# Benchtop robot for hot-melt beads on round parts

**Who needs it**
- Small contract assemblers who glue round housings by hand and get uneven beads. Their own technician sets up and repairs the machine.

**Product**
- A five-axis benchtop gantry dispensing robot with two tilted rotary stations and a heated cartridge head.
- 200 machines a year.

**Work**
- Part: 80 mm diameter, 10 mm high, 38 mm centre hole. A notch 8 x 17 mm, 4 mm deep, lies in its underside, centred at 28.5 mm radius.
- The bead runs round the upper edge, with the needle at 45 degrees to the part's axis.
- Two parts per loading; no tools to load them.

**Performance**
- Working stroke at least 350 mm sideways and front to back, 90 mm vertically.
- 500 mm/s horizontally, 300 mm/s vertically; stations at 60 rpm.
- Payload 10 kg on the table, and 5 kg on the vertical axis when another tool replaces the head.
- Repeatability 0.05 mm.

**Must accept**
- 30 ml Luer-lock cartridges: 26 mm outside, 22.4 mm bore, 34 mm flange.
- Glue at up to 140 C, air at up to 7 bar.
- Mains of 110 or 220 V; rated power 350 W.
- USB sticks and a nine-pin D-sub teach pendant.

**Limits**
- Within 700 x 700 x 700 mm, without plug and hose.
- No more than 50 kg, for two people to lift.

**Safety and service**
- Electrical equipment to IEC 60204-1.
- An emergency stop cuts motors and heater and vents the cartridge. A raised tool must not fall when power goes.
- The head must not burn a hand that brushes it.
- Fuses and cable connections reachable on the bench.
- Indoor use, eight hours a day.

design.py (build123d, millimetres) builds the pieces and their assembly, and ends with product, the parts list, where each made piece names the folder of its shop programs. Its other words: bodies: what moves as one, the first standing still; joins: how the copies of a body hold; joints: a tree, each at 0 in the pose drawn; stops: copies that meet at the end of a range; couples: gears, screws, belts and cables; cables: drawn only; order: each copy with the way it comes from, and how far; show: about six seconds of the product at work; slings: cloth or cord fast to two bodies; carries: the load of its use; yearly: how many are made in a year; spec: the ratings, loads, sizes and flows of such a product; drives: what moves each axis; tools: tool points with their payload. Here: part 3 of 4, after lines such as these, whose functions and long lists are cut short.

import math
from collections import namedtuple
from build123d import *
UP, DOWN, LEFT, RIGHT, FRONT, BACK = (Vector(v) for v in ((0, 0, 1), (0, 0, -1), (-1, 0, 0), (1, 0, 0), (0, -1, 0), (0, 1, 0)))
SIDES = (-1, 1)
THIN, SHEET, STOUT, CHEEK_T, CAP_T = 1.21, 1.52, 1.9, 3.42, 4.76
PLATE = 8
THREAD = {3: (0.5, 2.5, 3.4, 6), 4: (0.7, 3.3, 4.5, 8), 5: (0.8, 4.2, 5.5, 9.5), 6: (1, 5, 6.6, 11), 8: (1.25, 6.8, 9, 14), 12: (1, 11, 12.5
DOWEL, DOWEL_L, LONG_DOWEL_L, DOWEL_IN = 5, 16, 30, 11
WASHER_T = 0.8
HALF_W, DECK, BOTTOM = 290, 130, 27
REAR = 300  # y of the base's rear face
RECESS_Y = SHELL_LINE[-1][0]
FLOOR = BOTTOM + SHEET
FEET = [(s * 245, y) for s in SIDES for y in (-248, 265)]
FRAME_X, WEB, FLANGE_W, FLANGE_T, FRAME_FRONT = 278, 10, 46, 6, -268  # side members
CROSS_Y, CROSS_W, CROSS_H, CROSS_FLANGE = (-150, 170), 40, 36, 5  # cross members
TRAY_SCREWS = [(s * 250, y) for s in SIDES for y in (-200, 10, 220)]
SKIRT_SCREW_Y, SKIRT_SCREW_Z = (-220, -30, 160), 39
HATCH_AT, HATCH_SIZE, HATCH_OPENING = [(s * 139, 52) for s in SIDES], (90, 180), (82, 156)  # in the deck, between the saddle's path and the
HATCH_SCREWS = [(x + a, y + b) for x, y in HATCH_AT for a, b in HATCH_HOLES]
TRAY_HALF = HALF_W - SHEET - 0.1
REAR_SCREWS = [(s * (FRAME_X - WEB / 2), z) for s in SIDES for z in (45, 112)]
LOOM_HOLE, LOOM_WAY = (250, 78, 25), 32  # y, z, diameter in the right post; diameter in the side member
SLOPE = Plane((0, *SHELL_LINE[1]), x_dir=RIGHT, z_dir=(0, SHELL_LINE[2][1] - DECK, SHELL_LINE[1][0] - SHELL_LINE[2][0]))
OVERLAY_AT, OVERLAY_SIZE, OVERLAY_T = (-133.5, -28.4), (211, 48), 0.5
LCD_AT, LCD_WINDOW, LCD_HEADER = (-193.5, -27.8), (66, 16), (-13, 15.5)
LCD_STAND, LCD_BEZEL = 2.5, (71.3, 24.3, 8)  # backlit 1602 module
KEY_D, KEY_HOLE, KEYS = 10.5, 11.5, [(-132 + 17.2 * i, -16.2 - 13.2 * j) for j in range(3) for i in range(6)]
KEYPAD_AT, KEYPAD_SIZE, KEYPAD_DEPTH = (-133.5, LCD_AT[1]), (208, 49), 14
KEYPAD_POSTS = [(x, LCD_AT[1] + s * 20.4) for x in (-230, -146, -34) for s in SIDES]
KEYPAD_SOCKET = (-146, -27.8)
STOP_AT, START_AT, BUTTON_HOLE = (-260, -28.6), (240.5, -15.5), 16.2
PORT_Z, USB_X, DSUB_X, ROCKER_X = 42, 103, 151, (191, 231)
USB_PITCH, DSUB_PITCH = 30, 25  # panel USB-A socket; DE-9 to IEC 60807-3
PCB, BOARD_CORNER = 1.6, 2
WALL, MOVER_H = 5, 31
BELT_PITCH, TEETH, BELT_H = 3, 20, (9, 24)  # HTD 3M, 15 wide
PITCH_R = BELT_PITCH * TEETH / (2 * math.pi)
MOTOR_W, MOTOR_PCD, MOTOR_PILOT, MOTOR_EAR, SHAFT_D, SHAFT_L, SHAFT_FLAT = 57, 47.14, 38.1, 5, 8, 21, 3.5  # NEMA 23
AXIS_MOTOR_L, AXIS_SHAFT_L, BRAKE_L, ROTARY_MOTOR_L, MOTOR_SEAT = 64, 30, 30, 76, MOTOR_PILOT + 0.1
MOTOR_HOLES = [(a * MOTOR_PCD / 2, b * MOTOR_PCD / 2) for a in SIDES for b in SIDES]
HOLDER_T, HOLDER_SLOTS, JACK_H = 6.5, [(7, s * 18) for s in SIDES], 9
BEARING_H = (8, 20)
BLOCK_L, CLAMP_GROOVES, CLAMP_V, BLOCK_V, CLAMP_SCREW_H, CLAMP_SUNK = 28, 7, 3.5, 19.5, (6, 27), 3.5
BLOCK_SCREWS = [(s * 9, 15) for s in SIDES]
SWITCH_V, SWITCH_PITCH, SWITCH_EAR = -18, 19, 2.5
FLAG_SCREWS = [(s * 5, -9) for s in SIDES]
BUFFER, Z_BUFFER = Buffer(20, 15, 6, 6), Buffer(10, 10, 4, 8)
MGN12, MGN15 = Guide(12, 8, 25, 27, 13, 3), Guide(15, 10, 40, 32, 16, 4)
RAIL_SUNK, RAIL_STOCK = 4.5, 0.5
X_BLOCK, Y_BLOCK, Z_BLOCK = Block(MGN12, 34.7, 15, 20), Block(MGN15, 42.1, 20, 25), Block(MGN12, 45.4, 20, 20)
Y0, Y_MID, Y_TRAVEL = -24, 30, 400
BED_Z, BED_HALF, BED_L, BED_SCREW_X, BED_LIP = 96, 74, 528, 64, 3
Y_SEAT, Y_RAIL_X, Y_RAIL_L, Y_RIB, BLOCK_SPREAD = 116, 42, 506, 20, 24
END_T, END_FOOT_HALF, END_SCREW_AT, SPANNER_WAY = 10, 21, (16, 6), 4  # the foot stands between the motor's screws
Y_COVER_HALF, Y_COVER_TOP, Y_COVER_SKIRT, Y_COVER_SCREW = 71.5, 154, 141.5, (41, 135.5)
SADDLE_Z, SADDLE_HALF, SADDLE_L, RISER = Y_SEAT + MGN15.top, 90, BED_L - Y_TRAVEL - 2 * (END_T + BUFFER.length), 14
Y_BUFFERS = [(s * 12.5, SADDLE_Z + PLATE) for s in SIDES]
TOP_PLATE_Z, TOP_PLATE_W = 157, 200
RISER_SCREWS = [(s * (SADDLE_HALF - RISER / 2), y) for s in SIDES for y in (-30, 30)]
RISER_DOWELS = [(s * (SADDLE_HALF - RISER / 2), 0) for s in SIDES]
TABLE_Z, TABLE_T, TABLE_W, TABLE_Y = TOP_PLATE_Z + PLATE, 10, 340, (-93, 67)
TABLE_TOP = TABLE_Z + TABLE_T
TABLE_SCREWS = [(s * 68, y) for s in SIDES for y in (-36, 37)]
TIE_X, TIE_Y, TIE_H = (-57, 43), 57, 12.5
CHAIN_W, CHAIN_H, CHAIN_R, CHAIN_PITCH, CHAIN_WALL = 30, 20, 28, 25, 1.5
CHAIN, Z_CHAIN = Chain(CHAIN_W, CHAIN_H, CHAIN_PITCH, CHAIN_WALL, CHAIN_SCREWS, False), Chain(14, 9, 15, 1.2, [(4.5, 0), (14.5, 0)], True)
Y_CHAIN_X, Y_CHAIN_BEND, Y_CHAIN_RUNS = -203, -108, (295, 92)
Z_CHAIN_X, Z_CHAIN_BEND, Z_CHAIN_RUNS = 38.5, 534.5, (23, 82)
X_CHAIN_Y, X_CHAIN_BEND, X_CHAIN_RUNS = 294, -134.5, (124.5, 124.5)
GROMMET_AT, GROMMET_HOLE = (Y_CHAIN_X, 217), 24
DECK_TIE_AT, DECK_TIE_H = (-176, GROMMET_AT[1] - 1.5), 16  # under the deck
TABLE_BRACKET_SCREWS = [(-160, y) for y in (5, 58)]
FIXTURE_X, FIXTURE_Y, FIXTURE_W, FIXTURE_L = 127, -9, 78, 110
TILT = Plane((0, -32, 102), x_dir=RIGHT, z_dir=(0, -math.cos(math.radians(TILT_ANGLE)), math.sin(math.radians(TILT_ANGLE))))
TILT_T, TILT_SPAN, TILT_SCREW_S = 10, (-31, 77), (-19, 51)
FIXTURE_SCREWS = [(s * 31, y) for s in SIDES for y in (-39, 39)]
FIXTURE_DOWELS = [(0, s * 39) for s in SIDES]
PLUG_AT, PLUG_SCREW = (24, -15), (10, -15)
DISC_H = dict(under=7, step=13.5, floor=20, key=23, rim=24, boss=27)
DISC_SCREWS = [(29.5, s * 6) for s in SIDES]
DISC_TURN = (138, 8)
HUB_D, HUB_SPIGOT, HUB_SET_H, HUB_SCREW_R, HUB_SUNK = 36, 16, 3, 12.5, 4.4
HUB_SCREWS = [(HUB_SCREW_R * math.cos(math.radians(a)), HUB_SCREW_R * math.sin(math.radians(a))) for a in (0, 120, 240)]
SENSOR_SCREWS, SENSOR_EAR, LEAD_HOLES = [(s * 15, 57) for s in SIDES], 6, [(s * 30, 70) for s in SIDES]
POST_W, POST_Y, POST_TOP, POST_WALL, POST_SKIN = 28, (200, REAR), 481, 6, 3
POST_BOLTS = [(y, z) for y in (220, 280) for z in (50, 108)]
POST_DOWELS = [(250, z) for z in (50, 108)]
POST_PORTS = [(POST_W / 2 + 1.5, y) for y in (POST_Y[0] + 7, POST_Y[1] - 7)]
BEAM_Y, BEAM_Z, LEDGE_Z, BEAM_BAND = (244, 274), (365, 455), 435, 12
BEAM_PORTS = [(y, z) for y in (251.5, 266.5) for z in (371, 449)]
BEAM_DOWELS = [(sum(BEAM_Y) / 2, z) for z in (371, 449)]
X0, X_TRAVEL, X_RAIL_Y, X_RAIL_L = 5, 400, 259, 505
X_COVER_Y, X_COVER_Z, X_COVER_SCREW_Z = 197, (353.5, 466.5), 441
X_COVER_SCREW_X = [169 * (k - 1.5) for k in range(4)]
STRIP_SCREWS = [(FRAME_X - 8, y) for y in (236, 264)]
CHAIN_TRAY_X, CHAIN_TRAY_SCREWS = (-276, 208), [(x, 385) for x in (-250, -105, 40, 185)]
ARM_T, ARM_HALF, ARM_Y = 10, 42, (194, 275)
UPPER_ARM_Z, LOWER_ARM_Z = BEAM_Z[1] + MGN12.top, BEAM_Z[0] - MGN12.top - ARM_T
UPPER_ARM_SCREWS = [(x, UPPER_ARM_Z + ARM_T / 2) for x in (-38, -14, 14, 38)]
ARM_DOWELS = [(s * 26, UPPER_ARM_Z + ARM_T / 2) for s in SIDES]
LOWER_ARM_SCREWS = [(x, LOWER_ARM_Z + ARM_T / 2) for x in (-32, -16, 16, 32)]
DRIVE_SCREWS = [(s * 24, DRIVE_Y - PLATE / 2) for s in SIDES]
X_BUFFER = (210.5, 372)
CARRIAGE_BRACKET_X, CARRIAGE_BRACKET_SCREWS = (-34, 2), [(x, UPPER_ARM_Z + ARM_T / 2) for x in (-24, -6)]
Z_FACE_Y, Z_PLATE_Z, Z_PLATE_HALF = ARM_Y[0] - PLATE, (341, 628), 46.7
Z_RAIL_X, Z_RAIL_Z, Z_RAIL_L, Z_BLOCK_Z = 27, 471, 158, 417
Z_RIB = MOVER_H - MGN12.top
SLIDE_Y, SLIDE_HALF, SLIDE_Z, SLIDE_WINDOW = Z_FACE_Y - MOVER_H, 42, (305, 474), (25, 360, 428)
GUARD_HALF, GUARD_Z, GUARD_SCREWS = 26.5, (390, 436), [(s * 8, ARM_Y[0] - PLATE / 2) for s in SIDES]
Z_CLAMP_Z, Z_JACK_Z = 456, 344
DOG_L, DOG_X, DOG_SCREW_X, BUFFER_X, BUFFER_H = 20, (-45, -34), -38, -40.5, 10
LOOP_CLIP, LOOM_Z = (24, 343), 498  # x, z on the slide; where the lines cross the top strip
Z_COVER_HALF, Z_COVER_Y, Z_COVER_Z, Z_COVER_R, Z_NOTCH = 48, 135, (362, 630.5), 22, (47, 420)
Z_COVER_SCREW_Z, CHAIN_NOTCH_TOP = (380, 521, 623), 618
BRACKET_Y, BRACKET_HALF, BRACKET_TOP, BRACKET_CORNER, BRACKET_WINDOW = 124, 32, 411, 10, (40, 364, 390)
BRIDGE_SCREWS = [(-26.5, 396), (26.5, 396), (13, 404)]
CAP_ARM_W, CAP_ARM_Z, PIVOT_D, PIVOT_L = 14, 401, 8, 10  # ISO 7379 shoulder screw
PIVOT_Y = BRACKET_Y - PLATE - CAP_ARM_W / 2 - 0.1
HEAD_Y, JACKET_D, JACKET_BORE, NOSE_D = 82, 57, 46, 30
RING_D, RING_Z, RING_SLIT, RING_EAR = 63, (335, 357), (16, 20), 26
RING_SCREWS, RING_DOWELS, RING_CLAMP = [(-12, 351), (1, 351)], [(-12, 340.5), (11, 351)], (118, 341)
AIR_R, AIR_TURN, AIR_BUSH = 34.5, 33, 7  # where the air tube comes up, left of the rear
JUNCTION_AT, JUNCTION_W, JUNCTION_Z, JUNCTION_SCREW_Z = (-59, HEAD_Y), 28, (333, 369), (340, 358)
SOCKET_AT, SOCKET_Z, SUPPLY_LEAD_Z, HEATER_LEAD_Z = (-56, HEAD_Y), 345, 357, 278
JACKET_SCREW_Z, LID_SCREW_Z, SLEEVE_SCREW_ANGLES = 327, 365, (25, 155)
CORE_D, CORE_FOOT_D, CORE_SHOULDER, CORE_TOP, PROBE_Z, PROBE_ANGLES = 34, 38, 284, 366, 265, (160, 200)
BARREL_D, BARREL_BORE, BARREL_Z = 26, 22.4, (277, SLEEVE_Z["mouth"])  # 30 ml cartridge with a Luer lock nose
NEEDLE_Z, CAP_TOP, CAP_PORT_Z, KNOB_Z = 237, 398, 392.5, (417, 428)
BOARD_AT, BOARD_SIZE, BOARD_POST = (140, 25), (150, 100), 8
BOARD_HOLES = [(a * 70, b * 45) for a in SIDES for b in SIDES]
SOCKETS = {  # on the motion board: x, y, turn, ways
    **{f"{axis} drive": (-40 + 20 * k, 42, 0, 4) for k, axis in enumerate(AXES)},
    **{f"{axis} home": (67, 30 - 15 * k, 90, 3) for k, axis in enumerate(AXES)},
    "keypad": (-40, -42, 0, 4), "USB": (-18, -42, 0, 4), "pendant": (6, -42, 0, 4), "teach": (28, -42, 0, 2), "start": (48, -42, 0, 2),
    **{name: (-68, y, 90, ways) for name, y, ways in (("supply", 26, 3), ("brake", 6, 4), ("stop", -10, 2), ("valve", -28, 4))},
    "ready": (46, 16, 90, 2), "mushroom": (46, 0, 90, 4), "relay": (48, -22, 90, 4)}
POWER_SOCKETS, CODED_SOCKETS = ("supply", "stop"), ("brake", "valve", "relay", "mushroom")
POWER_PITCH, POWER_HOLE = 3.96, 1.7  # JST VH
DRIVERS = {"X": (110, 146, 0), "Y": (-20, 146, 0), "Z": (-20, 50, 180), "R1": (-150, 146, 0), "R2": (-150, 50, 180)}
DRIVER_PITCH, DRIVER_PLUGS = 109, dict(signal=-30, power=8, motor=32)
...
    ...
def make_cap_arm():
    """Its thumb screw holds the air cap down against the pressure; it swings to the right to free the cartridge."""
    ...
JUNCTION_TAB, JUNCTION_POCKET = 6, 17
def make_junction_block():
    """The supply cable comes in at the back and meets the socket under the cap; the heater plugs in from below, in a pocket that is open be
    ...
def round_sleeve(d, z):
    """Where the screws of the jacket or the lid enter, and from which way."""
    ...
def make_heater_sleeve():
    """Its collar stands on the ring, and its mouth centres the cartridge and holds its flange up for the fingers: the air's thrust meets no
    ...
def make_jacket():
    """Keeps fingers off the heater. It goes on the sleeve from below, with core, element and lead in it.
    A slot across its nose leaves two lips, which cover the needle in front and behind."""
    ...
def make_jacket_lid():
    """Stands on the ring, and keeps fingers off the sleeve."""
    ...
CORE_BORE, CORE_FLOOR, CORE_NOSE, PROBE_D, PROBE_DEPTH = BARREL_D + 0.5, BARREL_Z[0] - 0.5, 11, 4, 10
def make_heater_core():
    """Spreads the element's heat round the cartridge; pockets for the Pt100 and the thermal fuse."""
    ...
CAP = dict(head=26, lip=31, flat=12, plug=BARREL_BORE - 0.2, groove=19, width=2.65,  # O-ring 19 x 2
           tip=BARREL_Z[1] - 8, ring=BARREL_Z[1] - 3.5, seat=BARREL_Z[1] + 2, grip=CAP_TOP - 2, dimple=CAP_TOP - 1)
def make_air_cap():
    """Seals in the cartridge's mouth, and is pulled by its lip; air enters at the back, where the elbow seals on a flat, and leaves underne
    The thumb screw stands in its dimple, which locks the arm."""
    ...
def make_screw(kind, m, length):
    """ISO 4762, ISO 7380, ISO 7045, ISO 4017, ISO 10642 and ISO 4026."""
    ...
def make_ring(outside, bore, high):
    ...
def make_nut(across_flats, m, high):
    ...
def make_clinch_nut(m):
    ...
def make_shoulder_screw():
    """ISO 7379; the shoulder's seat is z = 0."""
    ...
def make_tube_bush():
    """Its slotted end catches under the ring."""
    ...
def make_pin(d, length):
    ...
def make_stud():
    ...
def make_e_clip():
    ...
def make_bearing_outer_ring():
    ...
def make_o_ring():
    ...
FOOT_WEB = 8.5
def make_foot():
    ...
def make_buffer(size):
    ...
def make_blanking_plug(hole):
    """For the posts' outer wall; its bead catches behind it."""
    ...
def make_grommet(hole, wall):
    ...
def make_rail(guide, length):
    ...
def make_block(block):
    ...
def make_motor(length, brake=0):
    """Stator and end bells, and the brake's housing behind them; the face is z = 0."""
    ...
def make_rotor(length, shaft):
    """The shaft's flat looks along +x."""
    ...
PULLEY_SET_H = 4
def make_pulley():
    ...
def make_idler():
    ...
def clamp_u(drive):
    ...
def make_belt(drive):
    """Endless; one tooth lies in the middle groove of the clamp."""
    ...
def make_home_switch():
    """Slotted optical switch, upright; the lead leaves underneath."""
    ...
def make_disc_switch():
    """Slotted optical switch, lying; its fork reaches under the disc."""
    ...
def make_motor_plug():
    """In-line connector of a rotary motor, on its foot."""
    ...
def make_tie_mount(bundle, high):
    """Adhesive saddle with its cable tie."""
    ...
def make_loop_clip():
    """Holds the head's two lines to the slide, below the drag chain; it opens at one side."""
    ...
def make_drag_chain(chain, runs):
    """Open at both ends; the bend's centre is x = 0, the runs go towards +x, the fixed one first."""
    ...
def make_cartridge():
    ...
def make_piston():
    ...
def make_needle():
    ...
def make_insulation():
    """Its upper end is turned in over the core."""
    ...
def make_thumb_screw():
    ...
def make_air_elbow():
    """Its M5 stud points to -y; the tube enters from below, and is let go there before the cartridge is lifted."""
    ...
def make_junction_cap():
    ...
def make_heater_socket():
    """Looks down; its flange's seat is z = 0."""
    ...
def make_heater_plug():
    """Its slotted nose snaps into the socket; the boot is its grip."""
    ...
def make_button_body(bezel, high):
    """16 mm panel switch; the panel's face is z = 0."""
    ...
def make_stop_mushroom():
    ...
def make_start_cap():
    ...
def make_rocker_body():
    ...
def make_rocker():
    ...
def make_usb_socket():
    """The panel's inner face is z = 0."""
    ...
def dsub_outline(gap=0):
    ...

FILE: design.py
def make_dsub_socket():
    with BuildPart() as part:
        pad(window((0, 0), (31, 12.5), 1), -4, 0)
        pad(dsub_outline(), -12, 6)
        cut([disc(3, *p) for p in pair((0, 0), DSUB_PITCH)], -4, 0)
        cut([disc(1.1, 2.77 * (k - (n - 1) / 2), y) for n, y in ((5, 1.42), (4, -1.42)) for k in range(n)], 1, 6)
    return part.part


def make_jack_screw():
    with BuildPart() as part:
        pad(hexagon(4.8), 0, 4.8)
        pad(disc(3), -5.5, 0)
        cut(disc(2.4), 1, 4.8)
    return part.part


def make_key():
    """Tactile switch with its round cap; the board's top is z = 0."""
    with BuildPart() as part:
        pad(window((0, 0), (6, 6)), 0, 5)
        turned([(0, 5), (3.5, 5), (3.5, KEYPAD_DEPTH - 3), (KEY_D, KEYPAD_DEPTH - 3), (KEY_D, KEYPAD_DEPTH + OVERLAY_T + 0.6, 0.6), (0, KEYPAD_DEPTH + OVERLAY_T + 0.6)])
    return part.part


def make_lcd():
    """1602 module, soldered by its pin header and two posts; the bezel stays behind the panel."""
    board, top = LCD_STAND + PCB, LCD_STAND + PCB + LCD_BEZEL[2]
    with BuildPart() as part:
        pad([window(LCD_HEADER, (40.6, 2.5)), *(disc(4, *p) for p in pair((0, -LCD_HEADER[1]), 75))], 0, LCD_STAND)
        pad(window((0, 0), (80, 36)), LCD_STAND, board)
        pad(window((0, 0), LCD_BEZEL[:2]), board, top)
        cut(window((0, 0), (64.5, 14.5), 0.5), top - 0.5, top)
    return part.part


SOCKET_H, POWER_SOCKET_H, CODED_SOCKET_H = 9.8, 16.5, 20


def make_socket(ways):
    """JST XH header with its keyed plug."""
    with BuildPart() as part:
        pad(window((0, 0), (2.5 * ways + 2.4, 5.75)), 0, 7)
        pad(window((0, 0), (2.5 * ways + 0.7, 4.1)), 7, SOCKET_H)
        cut([window((s * 1.25 * (ways - 1), -2.6), (1, 0.7)) for s in SIDES], 3, 7)
    return part.part


def make_power_socket(ways):
    """JST VH header with its plug, which latches over the header's wall; the posts stand on y = 0."""
    with BuildPart() as part:
        pad(window((0, -1.4), (POWER_PITCH * (ways - 1) + 3.9, 6.8)), 0, POWER_SOCKET_H)
        pad(window((0, 2.85), (POWER_PITCH * (ways - 1) + 1.5, 1.7)), 0, 9.4)
        pad(window((0, 3.85), (4, 3.7)), 6, POWER_SOCKET_H)
    return part.part


def make_coded_socket():
    """Four-way header of 3.81 mm pitch with its coded plug."""
    with BuildPart() as part:
        pad(window((0, 0), (16.6, 7.3)), 0, 9.2)
        pad(window((0, 0), (15.2, 11)), 9.2, CODED_SOCKET_H)
    return part.part


def footed_unit(size, pitch):
    pad(window((0, 0), (pitch + 8, 12), 2), 0, UNIT_EAR)
    pad(window((0, 0), size[:2], 1), 0, size[2])
    cut([disc(3.5, *p) for p in pair((0, 0), pitch)], 0, UNIT_EAR)


DRIVER_PLUG_Y, DRIVER_PLUG_H = -29, 22


def make_driver():
    with BuildPart() as part:
        pad(window((0, 0), (116, 69), 1), 0, UNIT_EAR)
        pad(rect(-50, 50, -23, 34.5, 1), UNIT_EAR, 26.5)
        pad([window((x, DRIVER_PLUG_Y), (w, 10)) for x, w in zip(DRIVER_PLUGS.values(), (30, 11, 21))], UNIT_EAR, DRIVER_PLUG_H)
        cut([window((12 * k, 8), (4, 40)) for k in range(-3, 4)], 25, 26.5)
        cut([disc(3.5, *p) for p in pair((0, 0), DRIVER_PITCH)], 0, UNIT_EAR)
    return part.part


SUPPLY_TERMINAL_Y, SUPPLY_TERMINAL_H = 100, 20


def make_supply():
    with BuildPart() as part:
        pad(window((0, 0), (115, 215), 1), 0, 30)
        cut(rect(-56, 56, 92, 110), 8, 30)
        pad(window((0, SUPPLY_TERMINAL_Y), (88, 13)), 8, SUPPLY_TERMINAL_H)
        cut(disc(56, 18, -50), 29, 30)
        cut([disc(4, *p) for p in SUPPLY_HOLES], 0, 5.5)
    return part.part


RELAY_H, BLOCK_H, SSR_H, VALVE_H, WAY_PITCH = 30, 16, 24, 26, 7.6


def make_relay():
    with BuildPart() as part:
        footed_unit((46, 32, RELAY_H), RELAY_PITCH)
    return part.part


def make_terminal_block():
    """A row of blade fuses between two rows of terminals."""
    with BuildPart() as part:
        footed_unit((94, 36, BLOCK_H), BLOCK_PITCH)
        pad([window((WAY_PITCH * (k - 6), 0), (1.2, 36)) for k in range(13)], BLOCK_H, BLOCK_H + 3)
        pad([window((WAY_PITCH * (k - 5.5), 0), (3.8, 11)) for k in range(12)], BLOCK_H, BLOCK_H + 8)
    return part.part


PLUG_ROW, PLUG_H = 7, 28


def plug_x(name):
    return PLUG_PITCH * (PLUGS.index(name) - (len(PLUGS) - 1) / 2)


def make_plug_strip():
    """A row of coded plugs for the lines of table and bridge, behind a row of terminals for the base's own leads."""
    with BuildPart() as part:
        footed_unit((PLUG_PITCH * len(PLUGS) + 2, 24, BLOCK_H), PLUG_STRIP_PITCH)
        pad([window((plug_x(name), PLUG_ROW), (PLUG_PITCH - 1, 9), 1) for name in PLUGS], BLOCK_H, PLUG_H)
    return part.part


def make_solid_state_relay():
    with BuildPart() as part:
        footed_unit((38, 45, SSR_H), SSR_PITCH)
    return part.part


def make_valve():
    with BuildPart() as part:
        footed_unit((56, 18, VALVE_H - 6), VALVE_PITCH)
        pad([disc(9, x, 0) for x in (5, 19)] + [window((-16, 0), (16, 14), 1)], 0, VALVE_H)
    return part.part


def make_earth_lug():
    with BuildPart() as part:
        pad([disc(9), rect(0, 10, -2, 2)], 0, 0.8)
        pad_x(disc(5, 0, 2.5), 9, 18)
        cut(disc(4.3), 0, 0.8)
    return part.part


def make_inlet():
    """IEC 60320 C14; the panel's outer face is z = 0."""
    with BuildPart() as part:
        pad([window((0, 0), (31, 35), 2), window((0, 0), (INLET_PITCH + 8, 10), 5)], 0, 3)
        pad(window((0, 0), (28, 32), 2), -45, 0)
        cut(shape(symmetric([(12.2, -4, 1), (12.2, 8), (8, 12.5)])), -14, 3)
        pad([window(p, (2, 4)) for p in ((-7, 2), (7, 2), (0, 6))], -14, 0)
        cut(window((0, -10), (22, 7)), 2.4, 3)
        cut([disc(3.4, *p) for p in pair((0, 0), INLET_PITCH)], 0, 3)
    return part.part


def make_fan():
    with BuildPart() as part:
        pad(window((0, 0), (60, 60), 4), -25, 0)
        cut([disc(57), *(disc(4, *p) for p in FAN_HOLES)], -25, 0)
        pad(disc(26), -25, -2)
        pad([window((0, 0), (58, 3)), window((0, 0), (3, 58))], -25, -22)
    return part.part


def make_controller():
    """1/32 DIN case; its spring clips catch behind the panel."""
    with BuildPart() as part:
        pad(window((0, 0), (48, 24), 1), 0, 5)
        pad(window((0, 0), (44.7, 21.9)), -72, 0)
        cut([rect(s * 20, s * 21.4, -11, 11) for s in SIDES], -16, 0)
        pad_y([shape([(s * 22.35, -SHEET - 0.05), (s * 22.95, -SHEET - 0.05), (s * 22.35, -10)]) for s in SIDES], -4, 4)
        cut(window((0, 3), (38, 11), 1), 4.6, 5)
    return part.part


def make_regulator():
    """Knob, gauge and inlet pass through the panel, whose inner face is z = 0."""
    with BuildPart() as part:
        pad([window((0, 0), (40, 40), 2), rect(-12, 12, -34, 40, 2)], -34, 0)
        for (x, y, d), high in zip(REGULATOR_PORTS, (26, 10, 14)):
            pad(disc(d, x, y), 0, high)
        cut(disc(6, *REGULATOR_PORTS[2][:2]), 0, 14)
        cut([disc(4, *p) for p in REGULATOR_HOLES], -10, 0)
    return part.part


# ---------------------------------------------------------------- where the copies stand

def toward(point, way, x_dir):
    return Plane(point, x_dir, way).location


def wall(drive, u=0, v=0, h=0, turn=0):
    return drive.carrier * drive.wall.location * Pos(u, v, h) * Rot(0, 0, turn)


def clamp(drive, u=0):
    return drive.mover * drive.clamp.location * Pos(u, 0, 0)


def pulley_turn(drive, u=0):
    """Brings the wheel at u into mesh with the belt."""
    return -math.degrees((clamp_u(drive) - u) % BELT_PITCH / PITCH_R)


def seats(points, way, place=HERE):
    return [place * seat(p, way) for p in points]


def on_wall(points, h, way=UP, place=HERE):
    return seats(at_z(points, h), way, place)


MOTOR_TURN = {"Y": 0, "X": -90, "Z": 0}
STATIONS = [TABLE * Pos(s * FIXTURE_X, FIXTURE_Y, TABLE_TOP) for s in SIDES]
TILTS = [p * TILT.location for p in STATIONS]
SPINDLES = [p * Rot(0, 0, turn) for p, turn in zip(TILTS, DISC_TURN)]
ROTARY_MOTORS = [p * Pos(0, 0, -TILT_T) * Rot(0, 0, -90) for p in TILTS]
AXIS_MOTORS = {d.name: wall(d, h=-WALL, turn=MOTOR_TURN[d.name]) for d in DRIVES}
PANEL, HEATER = SLOPE.location, CARRIAGE * HEAD
AIR_CAP = HEATER * Rot(0, 0, AIR_TURN)
KEYPAD = PANEL * Pos(*KEYPAD_AT, -KEYPAD_DEPTH - PCB)
KEYPAD_PLUG = PANEL * Pos(*KEYPAD_SOCKET, -KEYPAD_DEPTH - PCB) * Rot(180, 0, 90)
BOARD = Pos(*BOARD_AT, BOTTOM + BOARD_POST)
BOARD_SOCKETS = {name: BOARD * Pos(x, y, PCB) * Rot(0, 0, turn) for name, (x, y, turn, _) in SOCKETS.items()}
DRIVER_PLACES = {name: Pos(x, y, FLOOR) * Rot(0, 0, turn) for name, (x, y, turn) in DRIVERS.items()}

CAPS = [Pos(s * FRAME_X, sum(POST_Y) / 2, POST_TOP) * Rot(0, 0, 90 - 90 * s) for s in SIDES]
X_GUIDES = [Pos(0, X_RAIL_Y, BEAM_Z[1]), Pos(0, X_RAIL_Y, BEAM_Z[0]) * Rot(180, 0, 0)]
Z_GUIDES = [CARRIAGE * toward((s * Z_RAIL_X, Z_FACE_Y - Z_RIB, 0), FRONT, UP) for s in SIDES]
PROBES = [HEATER * seat(polar(CORE_FOOT_D / 2 - PROBE_DEPTH, a) + UP * PROBE_Z, polar(1, a)) for a in PROBE_ANGLES]
PROBE_L = 12.5
Z_CHAIN_PLACE = CARRIAGE * toward((Z_CHAIN_X, ARM_Y[0] + Z_CHAIN.h, Z_CHAIN_BEND), FRONT, DOWN)
BUFFERS = [*(p for s in SIDES for p in seats(at_y(Y_BUFFERS, Y_MID + s * (BED_L / 2 - END_T)), FRONT * s)), *(seat((s * FRAME_X, *X_BUFFER), LEFT * s) for s in SIDES)]
Z_BUFFERS = [CARRIAGE * seat((BUFFER_X, Z_FACE_Y - BUFFER_H, Z_CLAMP_Z + s * DOG_L / 2), UP * s) for s in SIDES]
HEATER_SOCKET = CARRIAGE * Pos(*SOCKET_AT, SOCKET_Z)
EARTHS = [*(Pos(*p, BOTTOM) * Rot(0, 0, turn) for p, turn in zip(TRAY_EARTH, (90, 0))),
          toward((PANEL_EARTH[0], REAR, PANEL_EARTH[1]), FRONT, UP), toward((-HALF_W, *SHELL_EARTH), RIGHT, BACK)]
EARTHED = ["Bottom tray-1", "Bottom tray-1", "Rear panel-1", "Base shell-1"]
# The M3 clinch nuts of each sheet
CLINCHED = {"Bottom tray-1": on_wall(DRIVER_SCREWS + UNIT_SCREWS, BOTTOM, DOWN), "Base shell-1": on_wall(Y_CHAIN_FIXED + HATCH_SCREWS, DECK - SHEET, DOWN),
            "Rear panel-1": seats(at_y(pair((INLET_X, REAR_Z), INLET_PITCH), REAR - SHEET), FRONT), "Chain tray-1": on_wall(X_CHAIN_FIXED, BEAM_Z[0] - SHEET, DOWN),
            "Table bracket-1": on_wall(Y_CHAIN_MOVING, Y_CHAIN_SHELF - STOUT, DOWN, TABLE),
            "Carriage bracket-1": on_wall(X_CHAIN_MOVING, X_CHAIN_SHELF - STOUT, DOWN, CARRIAGE)}


def front_port(x, depth=0):
    return toward((x, RECESS_Y + depth, PORT_Z), FRONT, RIGHT)


def rear_port(x, depth=0):
    return toward((x, REAR - depth, REAR_Z), BACK, LEFT)


def both_sides(points, x, place=HERE):
    return [p for s in SIDES for p in seats(at_x(points, s * x), RIGHT * s, place)]


# Every short dowel, by the copy that it is pressed into, and where its inner end lies; in a through hole it is pressed flush
DOWELS = {"Saddle-1": on_wall(RISER_DOWELS, TOP_PLATE_Z - DOWEL_IN, UP, TABLE),
          **{f"Fixture base-{k}": on_wall(FIXTURE_DOWELS, PLATE, DOWN, p) for k, p in enumerate(STATIONS, 1)},
          **{name: seats(at_x(POST_DOWELS, s * (FRAME_X - WEB)), RIGHT * s) for name, s in zip(("Left side member-1", "Right side member-1"), SIDES)},
          "X beam-1": both_sides(BEAM_DOWELS, FRAME_X - DOWEL_IN),
          "Upper arm-1": seats(at_y(ARM_DOWELS, ARM_Y[0] + DOWEL_IN), FRONT, CARRIAGE),
          **{f"Cross member-{k + 1}": both_sides([CROSS_DOWELS[k]], FRAME_X - WEB - DOWEL_IN) + on_wall([BED_DOWELS[k]], BED_Z - DOWEL_IN) for k in range(2)},
          "Head bracket-1": seats(at_y(RING_DOWELS, BRACKET_Y + PLATE), FRONT, CARRIAGE)}

# Every set of screws: kind, thread, length, the body it moves with, and where its heads bear.
# Set screws, buffers and all screws on the table, the carriage, the slide and the discs go in with medium threadlocker, except those in plastics.
ScrewSet = namedtuple("ScrewSet", "kind m length body seats")
SCREWS = {name: ScrewSet(*row) for name, row in {
    "cross members": ("Cap", 6, 25, "frame", both_sides(CROSS_SCREWS, FRAME_X)),
    "bed": ("Cap", 6, 16, "frame", on_wall(BED_SCREWS, BED_Z + WALL)),
    "feet": ("Cap", 6, 16, "frame", on_wall(FEET, BOTTOM - FOOT_WEB, DOWN)),
    "tray": ("Button", 4, 8, "frame", on_wall(TRAY_SCREWS, BOTTOM, DOWN)),
    "skirts": ("Pan", 4, 6, "frame", both_sides([(y, SKIRT_SCREW_Z) for y in SKIRT_SCREW_Y], HALF_W)),
    "hatches": ("Button", 3, 5, "frame", on_wall(HATCH_SCREWS, DECK + SHEET)),
    "rear panel": ("Pan", 4, 8, "frame", seats(at_y(REAR_SCREWS, REAR), BACK)),
    "fan and regulator": ("Pan", 4, 10, "frame", seats(at_y(moved(FAN_HOLES, FAN_X, REAR_Z) + moved(REGULATOR_HOLES, REGULATOR_X, REAR_Z), REAR), BACK)),
    "inlet": ("Pan", 3, 6, "frame", seats(at_y(pair((INLET_X, REAR_Z), INLET_PITCH), REAR + 3), BACK)),
    "USB": ("Pan", 3, 6, "frame", seats(at_y(pair((USB_X, PORT_Z), USB_PITCH), RECESS_Y), FRONT)),
    "keypad": ("Pan", 3, 6, "frame", on_wall(KEYPAD_POSTS, -KEYPAD_DEPTH - PCB, DOWN, PANEL)),
    "board": ("Pan", 3, 6, "frame", on_wall(BOARD_HOLES, PCB, UP, BOARD)),
    "units": ("Pan", 3, 6, "frame", on_wall(DRIVER_SCREWS + UNIT_SCREWS, FLOOR + UNIT_EAR)),
    "supply": ("Button", 4, 6, "frame", on_wall(moved(SUPPLY_HOLES, *SUPPLY_AT), BOTTOM, DOWN)),
    "Y rails": ("Cap", 3, 12, "frame", on_wall(Y_RAIL_SCREWS, Y_SEAT + MGN15.h - RAIL_SUNK)),
    "end blocks": ("Countersunk", 4, 12, "frame", on_wall(END_SCREWS, BED_Z, DOWN)),
    "Y cover": ("Pan", 4, 8, "frame", [p for s, y in zip(SIDES, BED_ENDS) for p in seats(at_y(pair((0, Y_COVER_SCREW[1]), 2 * Y_COVER_SCREW[0]), y + s * THIN), BACK * s)]),
    "saddle": ("Cap", 3, 8, "table", on_wall(Y_BLOCK_SCREWS, SADDLE_Z + PLATE - 3.5, UP, TABLE)),
    "top plate": ("Cap", 5, 12, "table", on_wall(RISER_SCREWS, TABLE_Z - 5.4, UP, TABLE)),
    "table": ("Countersunk", 5, 16, "table", on_wall(TABLE_SCREWS, TABLE_TOP, UP, TABLE)),
    "table bracket": ("Button", 4, 10, "table", on_wall(TABLE_BRACKET_SCREWS, TABLE_Z - STOUT, DOWN, TABLE)),
    "Y chain fixed": ("Button", 3, 5, "frame", on_wall(Y_CHAIN_FIXED, DECK + CHAIN_WALL)),
    "Y chain moving": ("Button", 3, 5, "table", on_wall(Y_CHAIN_MOVING, Y_CHAIN_SHELF + CHAIN_WALL, UP, TABLE)),
    **{f"{hand} post": ("Cap", 8, 16, "frame", seats(at_x(POST_BOLTS, s * (FRAME_X + POST_WALL)), RIGHT * s)) for hand, s in zip(("left", "right"), SIDES)},
    **{f"{hand} beam": ("Cap", 6, 20, "frame", seats(at_x(BEAM_PORTS, s * (FRAME_X + POST_WALL)), RIGHT * s)) for hand, s in zip(("left", "right"), SIDES)},
    "caps": ("Countersunk", 4, 12, "frame", [p for s in SIDES for p in on_wall([(s * (FRAME_X + x), y) for x, y in POST_PORTS], POST_TOP + CAP_T)]),
    "top strip": ("Button", 3, 6, "frame", on_wall([(s * x, y) for s in SIDES for x, y in STRIP_SCREWS], STRIP_TOP)),
    "X rails": ("Cap", 3, 10, "frame", [p for guide in X_GUIDES for p in on_wall([(x, 0) for x, _ in X_RAIL_SCREWS], MGN12.h - RAIL_SUNK, UP, guide)]),
    "beam cover": ("Button", 4, 8, "frame", seats(at_y([(x, X_COVER_SCREW_Z) for x in X_COVER_SCREW_X], X_COVER_Y), FRONT)),
    "chain tray": ("Button", 4, 8, "frame", seats(at_y(CHAIN_TRAY_SCREWS, BEAM_Y[1] + SHEET), BACK)),
    "X chain fixed": ("Button", 3, 5, "frame", on_wall(X_CHAIN_FIXED, BEAM_Z[0] + CHAIN_WALL)),
    "X chain moving": ("Button", 3, 5, "carriage", on_wall(X_CHAIN_MOVING, X_CHAIN_SHELF + CHAIN_WALL, UP, CARRIAGE)),
    "upper arm": ("Cap", 3, 8, "carriage", on_wall(X_BLOCK_SCREWS, UPPER_ARM_Z + ARM_T - 5, UP, CARRIAGE)),
    "lower arm": ("Cap", 3, 8, "carriage", on_wall(X_BLOCK_SCREWS, LOWER_ARM_Z + 5, DOWN, CARRIAGE)),
    "drive plate": ("Cap", 4, 12, "carriage", on_wall(DRIVE_SCREWS, LOWER_ARM_Z + 4.4, DOWN, CARRIAGE)),
    "carriage bracket": ("Button", 4, 8, "carriage", seats(at_y(CARRIAGE_BRACKET_SCREWS, ARM_Y[1] + STOUT), BACK, CARRIAGE)),
    "Z plate": ("Cap", 4, 12, "carriage", seats(at_y(UPPER_ARM_SCREWS + LOWER_ARM_SCREWS, Z_FACE_Y + 4.4), FRONT, CARRIAGE)),
    "Z rails": ("Cap", 3, 10, "carriage", seats(at_y(Z_RAIL_SCREWS, Z_FACE_Y - Z_RIB - MGN12.h + RAIL_SUNK), FRONT, CARRIAGE)),
    "guard": ("Button", 3, 6, "carriage", on_wall(GUARD_SCREWS, Z_PLATE_Z[0] - THIN, DOWN, CARRIAGE)),
    "Z cover": ("Button", 3, 6, "carriage", both_sides([(ARM_Y[0] - PLATE / 2, Z_COVER_SCREW_Z[0])], Z_COVER_HALF, CARRIAGE)),
    "hood": ("Button", 3, 6, "carriage", both_sides([(ARM_Y[0] - PLATE / 2, z) for z in Z_COVER_SCREW_Z[1:]], HOOD_HALF, CARRIAGE)),
    "Z slide": ("Cap", 3, 8, "slide", seats(at_y(Z_BLOCK_SCREWS, SLIDE_Y - PLATE + 3.2), FRONT, CARRIAGE)),
    "stop dog": ("Cap", 3, 10, "slide", seats(at_y(DOG_SCREWS, SLIDE_Y - PLATE + 3.2), FRONT, CARRIAGE)),
    "Z chain fixed": ("Button", 3, 6, "carriage", seats(at_y(Z_CHAIN_FIXED, ARM_Y[0] + Z_CHAIN.wall), BACK, CARRIAGE)),
    "Z chain moving": ("Button", 3, 6, "slide", seats(at_y(Z_CHAIN_MOVING, SLIDE_Y - PLATE - Z_CHAIN.wall), FRONT, CARRIAGE)),
    "neck": ("Cap", 4, 25, "slide", seats(at_y(NECK_SCREWS, SLIDE_Y - 4.4), BACK, CARRIAGE)),
    "ring": ("Cap", 4, 10, "slide", seats(at_y(RING_SCREWS, BRACKET_Y + PLATE - 4.4), BACK, CARRIAGE)),
    "ring clamp": ("Cap", 4, 16, "slide", seats(at_x([RING_CLAMP], RING_EAR), RIGHT, CARRIAGE)),
    "bridge": ("Cap", 4, 10, "slide", seats(at_y(BRIDGE_SCREWS, BRACKET_Y - PLATE + 4.4), FRONT, CARRIAGE)),
    "junction": ("Cap", 3, 12, "slide", seats(at_x([(BRACKET_Y + PLATE / 2, z) for z in JUNCTION_SCREW_Z], -BRACKET_HALF - JUNCTION_TAB), LEFT, CARRIAGE)),
    **{name: ("Button", 3, 6, "slide", [HEATER * seat(*p) for p in round_sleeve(JACKET_D, z)]) for name, z in (("jacket", JACKET_SCREW_Z), ("lid", LID_SCREW_Z))},
    **{f"{d.name} {name}": row for d, carrier, mover in zip(DRIVES, ("frame", "frame", "carriage"), ("table", "carriage", "slide")) for name, row in {
        "motor": ("Cap", 4, 10, carrier, on_wall(MOTOR_HOLES, -WALL - MOTOR_EAR, DOWN, wall(d))),
        "pulley": ("Set", 4, 5, f"{d.name} rotor", [wall(d, turn=pulley_turn(d)) * seat(way * (r + 5) + UP * PULLEY_SET_H, way)
                                                   for way, r in ((RIGHT, SHAFT_FLAT), (BACK, SHAFT_D / 2))]),
        "holder": ("Cap", 4, 12, carrier, on_wall(HOLDER_SLOTS, HOLDER_T + WASHER_T, UP, wall(d, d.span))),
        "jack": (d.jack[0], 4, d.jack[1], carrier, seats([(d.jack[2], 0, JACK_H)], RIGHT, wall(d, d.span))),
        "switch": ("Cap", 3, 6, carrier, on_wall(switch_holes(d), SWITCH_EAR, UP, wall(d))),
        "clamp": ("Cap", 3, 12, mover, seats(at_y([(0, h) for h in CLAMP_SCREW_H], BLOCK_V - CLAMP_SUNK), BACK, clamp(d))),
        "block": ("Cap", 4, 10, mover, on_wall(BLOCK_SCREWS, MOVER_H + PLATE - 4.4, UP, clamp(d))),
        "flag": ("Button", 3, 6, mover, on_wall(FLAG_SCREWS, MOVER_H - THIN, DOWN, clamp(d, d.flag)))}.items()},
    **{f"R{k + 1} {name}": row for k in range(2) for name, row in {
        "base": ("Countersunk", 4, 16, "table", on_wall(FIXTURE_SCREWS, PLATE, UP, STATIONS[k])),
        "plug": ("Pan", 3, 8, "table", on_wall([PLUG_SCREW], PLATE + UNIT_EAR, UP, STATIONS[k])),
        "cheeks": ("Cap", 4, 10, "table", both_sides(CHEEK_SCREWS[:2], FIXTURE_W / 2 + CHEEK_T, STATIONS[k])),
        "tilt": ("Cap", 4, 10, "table", both_sides(CHEEK_SCREWS[2:], FIXTURE_W / 2 + CHEEK_T, STATIONS[k])),
        "motor": ("Cap", 4, 12, "table", on_wall(MOTOR_HOLES, -TILT_T - MOTOR_EAR, DOWN, TILTS[k])),
        "switch": ("Cap", 3, 12, "table", on_wall(SENSOR_SCREWS, SENSOR_EAR, UP, TILTS[k])),
        "hub": ("Cap", 3, 12, f"disc {k + 1}", on_wall(HUB_SCREWS, HUB_Z["boss"] + HUB_SUNK, DOWN, SPINDLES[k])),
        "flag": ("Cap", 3, 12, f"disc {k + 1}", on_wall(DISC_SCREWS, DISC_H["floor"] - 3, UP, SPINDLES[k])),
        "set": ("Set", 4, 12, f"disc {k + 1}", seats([(-SHAFT_FLAT - 12, 0, HUB_SET_H)], LEFT, SPINDLES[k]))}.items()},
}.items()}
STANDARD = {"Cap": "ISO4762", "Button": "ISO7380", "Pan": "ISO7045", "Hex": "ISO4017", "Countersunk": "ISO10642", "Set": "ISO4026"}


def screws(*size):
    """Every copy of one screw."""
    screw = make_screw(*size)
    return [p * screw for row in SCREWS.values() if row[:3] == size for p in row.seats]


def screw_names(name):
    size, before = SCREWS[name][:3], 0
    for other, row in SCREWS.items():
        if other == name:
            return [f"{size[0]} screw M{size[1]}x{size[2]}-{before + k + 1}" for k in range(len(row.seats))]
        before += len(row.seats) * (row[:3] == size)


def copies(piece, places):
    return [p * piece for p in places]


def board_sockets(ways, power=False):
    return [BOARD_SOCKETS[name] for name in SOCKETS if SOCKETS[name][3] == ways and name not in CODED_SOCKETS and (name in POWER_SOCKETS) == power]


if __name__ == "__main__":
    assembly = Compound(children=[
        make_left_side_member(),  # Left side member-1
        make_right_side_member(),  # Right side member-1
        *copies(make_cross_member(), [Pos(0, y, 0) for y in CROSS_Y]),  # Cross member
        make_base_shell(),  # Base shell-1
        *copies(make_deck_hatch(), [Pos(*p, DECK) for p in HATCH_AT]),  # Deck hatch
        make_bottom_tray(),  # Bottom tray-1
        make_rear_panel(),  # Rear panel-1
        *copies(make_foot(), [Pos(*p, BOTTOM) for p in FEET]),  # Foot
        *copies(make_clinch_nut(4), [seat((s * (TRAY_HALF - SHEET), y, SKIRT_SCREW_Z), LEFT * s) for s in SIDES for y in SKIRT_SCREW_Y]),  # Clinch nut M4
        *copies(make_clinch_nut(3), sum(CLINCHED.values(), [])),  # Clinch nut M3
        Pos(*GROMMET_AT, DECK) * make_grommet(GROMMET_HOLE, SHEET),  # Deck grommet-1
        *copies(make_grommet(POST_MOTOR_HOLE[2], POST_WALL), seats(at_x([POST_MOTOR_HOLE[:2], POST_SWITCH_HOLE[:2]], FRAME_X), LEFT)),  # Post grommet
        *copies(make_grommet(POST_LOOM[2], POST_WALL), seats(at_x([POST_LOOM[:2]], FRAME_X), LEFT)),  # Loom grommet
        seat((FRAME_X, *LOOM_HOLE[:2]), LEFT) * make_grommet(LOOM_HOLE[2], POST_WALL),  # Base grommet-1
        *copies(make_blanking_plug(THREAD[8][3]), both_sides(POST_BOLTS, FRAME_X + POST_W)),  # Large blanking plug
        *copies(make_blanking_plug(THREAD[6][3]), both_sides(BEAM_PORTS, FRAME_X + POST_W)),  # Small blanking plug
        toward((*DECK_TIE_AT, DECK - SHEET), DOWN, RIGHT) * make_tie_mount(13, DECK_TIE_H),  # Deck tie mount-1
        PANEL * make_overlay(),  # Overlay-1
        *copies(make_ring(4.2, 3, KEYPAD_DEPTH), on_wall(KEYPAD_POSTS, 0, DOWN, PANEL)),  # Keypad standoff
        KEYPAD * make_keypad_board(),  # Keypad board-1
        *copies(make_key(), [PANEL * Pos(*p, -KEYPAD_DEPTH) for p in KEYS]),  # Key
        PANEL * Pos(*LCD_AT, -KEYPAD_DEPTH) * make_lcd(),  # Display-1
        PANEL * Pos(*STOP_AT) * make_button_body(18, 7),  # Stop switch-1
        PANEL * Pos(*STOP_AT) * make_stop_mushroom(),  # Stop mushroom-1
        PANEL * Pos(*START_AT) * make_button_body(19, 7),  # Start switch-1
        PANEL * Pos(*START_AT) * make_start_cap(),  # Start button-1
        *copies(make_nut(18, 16, 4), on_wall([STOP_AT, START_AT], -SHEET, DOWN, PANEL)),  # Panel nut
        front_port(USB_X, SHEET) * make_usb_socket(),  # USB socket-1
        front_port(DSUB_X, SHEET) * make_dsub_socket(),  # Pendant socket-1
        *copies(make_jack_screw(), [front_port(x) for x, _ in pair((DSUB_X, 0), DSUB_PITCH)]),  # Jack screw
        front_port(ROCKER_X[0]) * make_rocker_body(),  # Teach switch-1
        front_port(ROCKER_X[0]) * make_rocker(),  # Teach rocker-1
        front_port(ROCKER_X[1]) * make_rocker_body(),  # Mains switch-1
        front_port(ROCKER_X[1]) * make_rocker(),  # Mains rocker-1
        *copies(make_ring(4.2, 3, BOARD_POST), on_wall(moved(BOARD_HOLES, *BOARD_AT), BOTTOM)),  # Board standoff
        BOARD * make_motion_board(),  # Motion board-1
        *copies(make_socket(2), board_sockets(2)),  # Two-way socket
        *copies(make_socket(3), board_sockets(3)),  # Three-way socket
        *copies(make_socket(4), board_sockets(4) + [KEYPAD_PLUG]),  # Four-way socket
        *copies(make_power_socket(2), board_sockets(2, power=True)),  # Two-way power socket
        *copies(make_power_socket(3), board_sockets(3, power=True)),  # Three-way power socket
        *copies(make_coded_socket(), [BOARD_SOCKETS[name] for name in CODED_SOCKETS]),  # Coded socket
        *copies(make_driver(), DRIVER_PLACES.values()),  # Stepper driver
        Pos(*SUPPLY_AT, FLOOR) * make_supply(),  # Power supply-1
        Pos(*RELAY_AT, FLOOR) * make_relay(),  # Stop relay-1
        Pos(*BLOCK_AT, FLOOR) * make_terminal_block(),  # Terminal block-1
        Pos(*PLUG_STRIP_AT, FLOOR) * make_plug_strip(),  # Plug strip-1
        Pos(*SSR_AT, FLOOR) * make_solid_state_relay(),  # Solid state relay-1
        Pos(*VALVE_AT, FLOOR) * make_valve(),  # Dispense valve-1
        *copies(make_stud(), EARTHS),  # Earth stud
        *copies(make_earth_lug(), [p * Pos(0, 0, SHEET) for p in EARTHS]),  # Earth lug
        *copies(make_ring(8, 4.3, 0.5), [p * Pos(0, 0, SHEET + 0.8) for p in EARTHS]),  # Lock washer
        *copies(make_nut(7, 4, 3.2), [p * Pos(0, 0, SHEET + 1.3) for p in EARTHS]),  # Earth nut
        rear_port(INLET_X) * make_inlet(),  # Mains inlet-1
        rear_port(FAN_X, SHEET) * make_fan(),  # Fan-1
        rear_port(CONTROLLER_X) * make_controller(),  # Temperature controller-1
        rear_port(REGULATOR_X, SHEET) * make_regulator(),  # Air regulator-1
        *copies(make_motor(AXIS_MOTOR_L), [AXIS_MOTORS[name] for name in "YX"]),  # Axis motor
        *copies(make_rotor(AXIS_MOTOR_L, AXIS_SHAFT_L), [wall(d, h=-WALL, turn=pulley_turn(d)) for d in DRIVES[:2]]),  # Axis rotor
        AXIS_MOTORS["Z"] * make_motor(AXIS_MOTOR_L, BRAKE_L),  # Brake motor-1
        wall(Z_DRIVE, h=-WALL, turn=pulley_turn(Z_DRIVE)) * make_rotor(AXIS_MOTOR_L, AXIS_SHAFT_L),  # Brake rotor-1
        *copies(make_pulley(), [wall(d, turn=pulley_turn(d)) for d in DRIVES]),  # Pulley
        *copies(make_idler_holder(), [wall(d, d.span) for d in DRIVES]),  # Idler holder
        *copies(make_ring(9, 4.3, WASHER_T), [p for d in DRIVES for p in on_wall(HOLDER_SLOTS, HOLDER_T, UP, wall(d, d.span))]),  # Washer
        *copies(make_idler_pin(), [wall(d, d.span) for d in DRIVES]),  # Idler pin
        *copies(make_idler(), [wall(d, d.span, turn=pulley_turn(d, d.span)) for d in DRIVES]),  # Idler
        *copies(make_ring(6.9, 5, 5), [wall(d, d.span, h=h) for d in DRIVES for h in BEARING_H]),  # Bearing inner ring
        *copies(make_bearing_outer_ring(), [wall(d, d.span, h=h) for d in DRIVES for h in BEARING_H]),  # Bearing outer ring
        *copies(make_e_clip(), [wall(d, d.span, h=PIN["clip"]) for d in DRIVES]),  # E-clip
        wall(Y_DRIVE) * make_belt(Y_DRIVE),  # Y belt-1
        wall(X_DRIVE) * make_belt(X_DRIVE),  # X belt-1
        wall(Z_DRIVE) * make_belt(Z_DRIVE),  # Z belt-1
        *copies(make_belt_block(), map(clamp, DRIVES)),  # Belt block
        *copies(make_belt_clamp(), map(clamp, DRIVES)),  # Belt clamp
        *copies(make_flag(), [clamp(d, d.flag) for d in DRIVES]),  # Flag
        *copies(make_home_switch(), [wall(d, d.switch, SWITCH_V) for d in DRIVES]),  # Home switch
        *copies(make_buffer(BUFFER), BUFFERS),  # Buffer
        *copies(make_buffer(Z_BUFFER), Z_BUFFERS),  # Z buffer
        make_y_bed(),  # Y bed-1
        *copies(make_rail(MGN15, Y_RAIL_L), [Pos(s * Y_RAIL_X, Y_MID, Y_SEAT) * Rot(0, 0, 90) for s in SIDES]),  # Y rail

        *copies(make_block(Y_BLOCK), [TABLE * Pos(s * Y_RAIL_X, t * BLOCK_SPREAD, Y_SEAT) * Rot(0, 0, 90) for s in SIDES for t in SIDES]),  # Y block
        *copies(make_end_block(), [Pos(0, y, 0) * Rot(0, 0, turn) for y, turn in zip(BED_ENDS, (0, 180))]),  # End block
        make_y_cover(),  # Y cover-1
        TABLE * make_saddle(),  # Saddle-1
        TABLE * make_top_plate(),  # Top plate-1
        TABLE * make_table(),  # Table-1
        *copies(make_pin(DOWEL, DOWEL_L), sum(DOWELS.values(), [])),  # Dowel
        TABLE * make_table_bracket(),  # Table bracket-1
        *copies(make_tie_mount(10, TIE_H), [TABLE * Pos(x, TIE_Y, TABLE_TOP) for x in TIE_X]),  # Tie mount
        Pos(Y_CHAIN_X, Y_CHAIN_BEND, DECK) * Rot(0, 0, 90) * make_drag_chain(CHAIN, Y_CHAIN_RUNS),  # Y drag chain-1
        *copies(make_fixture_base(), STATIONS),  # Fixture base
        *copies(make_cheek(), [p * Pos(s * (FIXTURE_W + CHEEK_T) / 2, 0, 0) for p in STATIONS for s in SIDES]),  # Cheek
        *copies(make_tilt_plate(), TILTS),  # Tilt plate
        *copies(make_motor(ROTARY_MOTOR_L), ROTARY_MOTORS),  # Rotary motor
        *copies(make_rotor(ROTARY_MOTOR_L, SHAFT_L), [p * Pos(0, 0, -TILT_T) * Rot(0, 0, 180) for p in SPINDLES]),  # Rotary rotor
        *copies(make_hub(), SPINDLES),  # Hub
        *copies(make_disc(), SPINDLES),  # Disc
        *copies(make_disc_flag(), SPINDLES),  # Disc flag
        *copies(make_disc_switch(), TILTS),  # Disc switch
        *copies(make_motor_plug(), [p * Pos(*PLUG_AT, PLATE) for p in STATIONS]),  # Motor plug
        Pos(-FRAME_X, 0, 0) * make_left_post(),  # Left post-1
        Pos(FRAME_X, 0, 0) * make_right_post(),  # Right post-1
        *copies(make_post_cap(), CAPS),  # Post cap
        make_top_strip(),  # Top strip-1
        make_x_beam(),  # X beam-1
        *copies(make_rail(MGN12, X_RAIL_L), X_GUIDES),  # X rail
        *copies(make_block(X_BLOCK), [CARRIAGE * p * Pos(s * BLOCK_SPREAD, 0, 0) for p in X_GUIDES for s in SIDES]),  # X block
        make_beam_cover(),  # Beam cover-1
        make_chain_tray(),  # Chain tray-1
        Pos(X_CHAIN_BEND, X_CHAIN_Y, BEAM_Z[0]) * make_drag_chain(CHAIN, X_CHAIN_RUNS),  # X drag chain-1
        CARRIAGE * make_upper_arm(),  # Upper arm-1
        CARRIAGE * make_lower_arm(),  # Lower arm-1
        CARRIAGE * make_drive_plate(),  # Drive plate-1
        CARRIAGE * make_carriage_bracket(),  # Carriage bracket-1
        CARRIAGE * make_z_plate(),  # Z plate-1
        *copies(make_rail(MGN12, Z_RAIL_L), [p * Pos(Z_RAIL_Z, 0, 0) for p in Z_GUIDES]),  # Z rail
        *copies(make_block(Z_BLOCK), [p * Pos(Z_BLOCK_Z, 0, 0) for p in Z_GUIDES]),  # Z block
        CARRIAGE * make_idler_guard(),  # Idler guard-1
        CARRIAGE * make_z_slide(),  # Z slide-1
        *copies(make_pin(DOWEL, LONG_DOWEL_L), seats(at_y(NECK_DOWELS, SLIDE_Y), FRONT, CARRIAGE)),  # Long dowel
        CARRIAGE * toward(at_y([LOOP_CLIP], SLIDE_Y - PLATE)[0], FRONT, RIGHT) * make_loop_clip(),  # Loop clip-1
        Z_CHAIN_PLACE * make_drag_chain(Z_CHAIN, Z_CHAIN_RUNS),  # Z drag chain-1
        CARRIAGE * make_stop_dog(),  # Stop dog-1
        CARRIAGE * make_z_cover(),  # Z cover-1
        CARRIAGE * make_motor_hood(),  # Motor hood-1
        CARRIAGE * make_neck(),  # Neck-1
        CARRIAGE * make_head_bracket(),  # Head bracket-1
        CARRIAGE * make_ring_clamp(),  # Ring clamp-1
        CARRIAGE * make_cap_bridge(),  # Cap bridge-1
        CARRIAGE * make_cap_arm(),  # Cap arm-1
        CARRIAGE * Pos(0, PIVOT_Y, CAP_ARM_Z) * make_shoulder_screw(),  # Shoulder screw-1
        CARRIAGE * Pos(AIR_AT + UP * RING_Z[1]) * make_tube_bush(),  # Tube bush-1
        CARRIAGE * make_junction_block(),  # Junction block-1
        CARRIAGE * Pos(*SOCKET_AT, JUNCTION_Z[1]) * make_junction_cap(),  # Junction cap-1
        HEATER_SOCKET * make_heater_socket(),  # Heater socket-1
        HEATER_SOCKET * make_heater_plug(),  # Heater plug-1
        HEATER * make_heater_sleeve(),  # Heater sleeve-1
        HEATER * make_jacket(),  # Jacket-1
        HEATER * make_jacket_lid(),  # Jacket lid-1
        HEATER * make_heater_core(),  # Heater core-1
        HEATER * Pos(0, 0, CORE_SHOULDER) * make_ring(CORE_FOOT_D - 0.5, CORE_D + 0.05, CORE_TOP - CORE_SHOULDER),  # Heating element-1
        HEATER * make_insulation(),  # Insulation-1
        PROBES[0] * make_pin(PROBE_D, PROBE_L),  # Pt100 sensor-1
        PROBES[1] * make_pin(PROBE_D, PROBE_L),  # Thermal fuse-1
        HEATER * make_cartridge(),  # Cartridge-1
        HEATER * Pos(0, 0, BARREL_Z[1] - 32) * make_piston(),  # Cartridge piston-1
        HEATER * make_needle(),  # Needle-1
        AIR_CAP * make_air_cap(),  # Air cap-1
        HEATER * Pos(0, 0, CAP["ring"]) * make_o_ring(),  # O-ring-1
        AIR_CAP * Pos(0, CAP["flat"], CAP_PORT_Z) * make_air_elbow(),  # Air elbow-1
        HEATER * make_thumb_screw(),  # Thumb screw-1
        *screws("Button", 3, 5),  # Button screw M3x5
        *screws("Button", 3, 6),  # Button screw M3x6
        *screws("Button", 4, 6),  # Button screw M4x6
        *screws("Button", 4, 8),  # Button screw M4x8
        *screws("Button", 4, 10),  # Button screw M4x10
        *screws("Cap", 3, 6),  # Cap screw M3x6
        *screws("Cap", 3, 8),  # Cap screw M3x8
        *screws("Cap", 3, 10),  # Cap screw M3x10
        *screws("Cap", 3, 12),  # Cap screw M3x12
        *screws("Cap", 4, 10),  # Cap screw M4x10
        *screws("Cap", 4, 12),  # Cap screw M4x12
        *screws("Cap", 4, 16),  # Cap screw M4x16
        *screws("Cap", 4, 20),  # Cap screw M4x20
        *screws("Cap", 4, 25),  # Cap screw M4x25
        *screws("Cap", 5, 12),  # Cap screw M5x12
        *screws("Cap", 6, 16),  # Cap screw M6x16
        *screws("Cap", 6, 20),  # Cap screw M6x20
        *screws("Cap", 6, 25),  # Cap screw M6x25
        *screws("Cap", 8, 16),  # Cap screw M8x16
        *screws("Countersunk", 4, 12),  # Countersunk screw M4x12
        *screws("Countersunk", 4, 16),  # Countersunk screw M4x16
        *screws("Countersunk", 5, 16),  # Countersunk screw M5x16
        *screws("Hex", 4, 16),  # Hex screw M4x16
        *screws("Pan", 3, 6),  # Pan screw M3x6
        *screws("Pan", 3, 8),  # Pan screw M3x8
        *screws("Pan", 4, 6),  # Pan screw M4x6
        *screws("Pan", 4, 8),  # Pan screw M4x8
        *screws("Pan", 4, 10),  # Pan screw M4x10
        *screws("Set", 4, 5),  # Set screw M4x5
        *screws("Set", 4, 12),  # Set screw M4x12
    ])


# ---------------------------------------------------------------- cables

def spot(place, x=0, y=0, z=0):
    return (place * Pos(x, y, z)).position


def lead(d, finish, *route):
    """A cable along straight runs with bends of three diameters; a body's name in the route holds for the points that follow it."""
    body, points = "frame", []
    for item in route:
        if isinstance(item, str):
            body = item
        else:
            points.append((body, Vector(item)))
    ways = [(b - a).normalized() for (_, a), (_, b) in zip(points, points[1:])]
    through = [[points[0][0], points[0][1], ways[0]]]
    for (body, corner), before, after in zip(points[1:], ways, ways[1:]):
        reach = 3.1 * d * math.tan(math.radians(before.get_angle(after)) / 2)
        for point, way in ((corner - before * reach, before), (corner + after * reach, after)):
            if (point - through[-1][1]).dot(way) > 0.5:
                through.append([body, point, way])
    through.append([points[-1][0], points[-1][1], ways[-1]])
    return {"d": d, "finish": finish, "through": [[b, [round(v, 2) for v in p], [round(v, 3) for v in w]] for b, p, w in through]}


def above(point, z):
    return Vector(point.X, point.Y, z)


def hop(a, b, z):
    """Up from one terminal, across at a height, and down into the other."""
    return [a, above(a, z), above(b, z), b]


def driver_plug(axis, name):
    return spot(DRIVER_PLACES[axis], DRIVER_PLUGS[name], DRIVER_PLUG_Y, DRIVER_PLUG_H)


def socket(name):
    return spot(BOARD_SOCKETS[name], z=POWER_SOCKET_H if name in POWER_SOCKETS else CODED_SOCKET_H if name in CODED_SOCKETS else SOCKET_H)


def terminal(way, row=-1):
    """The fused side of a way; row 1 is its bus."""
    return Vector(BLOCK_AT[0] + WAY_PITCH * (way - 5.5), BLOCK_AT[1] + 12 * row, FLOOR + BLOCK_H)


def strip_plug(name):
    return top_of(PLUG_STRIP_AT, PLUG_H, plug_x(name), PLUG_ROW)


def strip_terminal(name, x=0):
    return top_of(PLUG_STRIP_AT, BLOCK_H, plug_x(name) + x, -PLUG_ROW)


def supply_terminal(x):
    return Vector(SUPPLY_AT[0] + x, SUPPLY_AT[1] + SUPPLY_TERMINAL_Y, FLOOR + SUPPLY_TERMINAL_H)


def top_of(at, high, x=0, y=0):
    return Vector(at[0] + x, at[1] + y, FLOOR + high)


def into(point, z):
    return [above(point, z), point]


def forward(start, z, y, low, end):
    """From the rear bay over the cross member at one height, then from y on at another to a terminal."""
    return [start, above(start, z), *[(start.X, 138, z)] * (low < z), (start.X, y, low), *into(end, low)]


def y_chain(x, name):
    """From the table's rear edge through the chain, the deck and the tie under it, and in front of the Y motor to the plug strip."""
    low, high = DECK + CHAIN_H / 2, DECK + CHAIN_H / 2 + 2 * CHAIN_R
    bend = [(Y_CHAIN_X + x, Y_CHAIN_BEND - CHAIN_R * a, z) for a, z in ((0.41, high), (1, high - 0.59 * CHAIN_R), (1, low + 0.59 * CHAIN_R), (0.41, low))]
    side, end = math.copysign(2.6, x), strip_plug(name)
    drop, tied = Vector(GROMMET_AT[0] + side, DECK_TIE_AT[1] + (3 if abs(x) > 5 else -1.5), low + 6), DECK - SHEET - DECK_TIE_H + side
    under = BED_Z - 9 + side
    return [(Y_CHAIN_X + x, Y0 + TIE_Y + 8 - x / 2, high), *bend[:2], "frame", *bend[2:],
            (Y_CHAIN_X + x, GROMMET_AT[1] - 45, low), (Y_CHAIN_X + x, GROMMET_AT[1] - 25, low + 6),
            drop, above(drop, tied), (-160 + side, drop.Y, tied), (-135 + side, drop.Y, under), (end.X - 35, drop.Y, under), *into(end, under)]


def along_table(k, y):
    """From behind a rotary station to the table's left end, through the tie mounts."""
    return [(x + s * 12, Y0 + TIE_Y + y, TABLE_TOP + TIE_H) for x in TIE_X[::-1] for s in (1, -1)][:4 * k:3] + [(-168, Y0 + TIE_Y + 8 + y, TABLE_TOP + 21)]


def down_post(lane, end):
    """Down the right post and through the side member to the plug strip or the valve."""
    y, low = LOOM_HOLE[0] - 6.6 + 4.4 * (lane % 4), LOOM_HOLE[1] - 2.6 + 5.2 * (lane // 4)
    return [(297, y, 200), (297, y, low), (238, y, low), *into(end, low)]
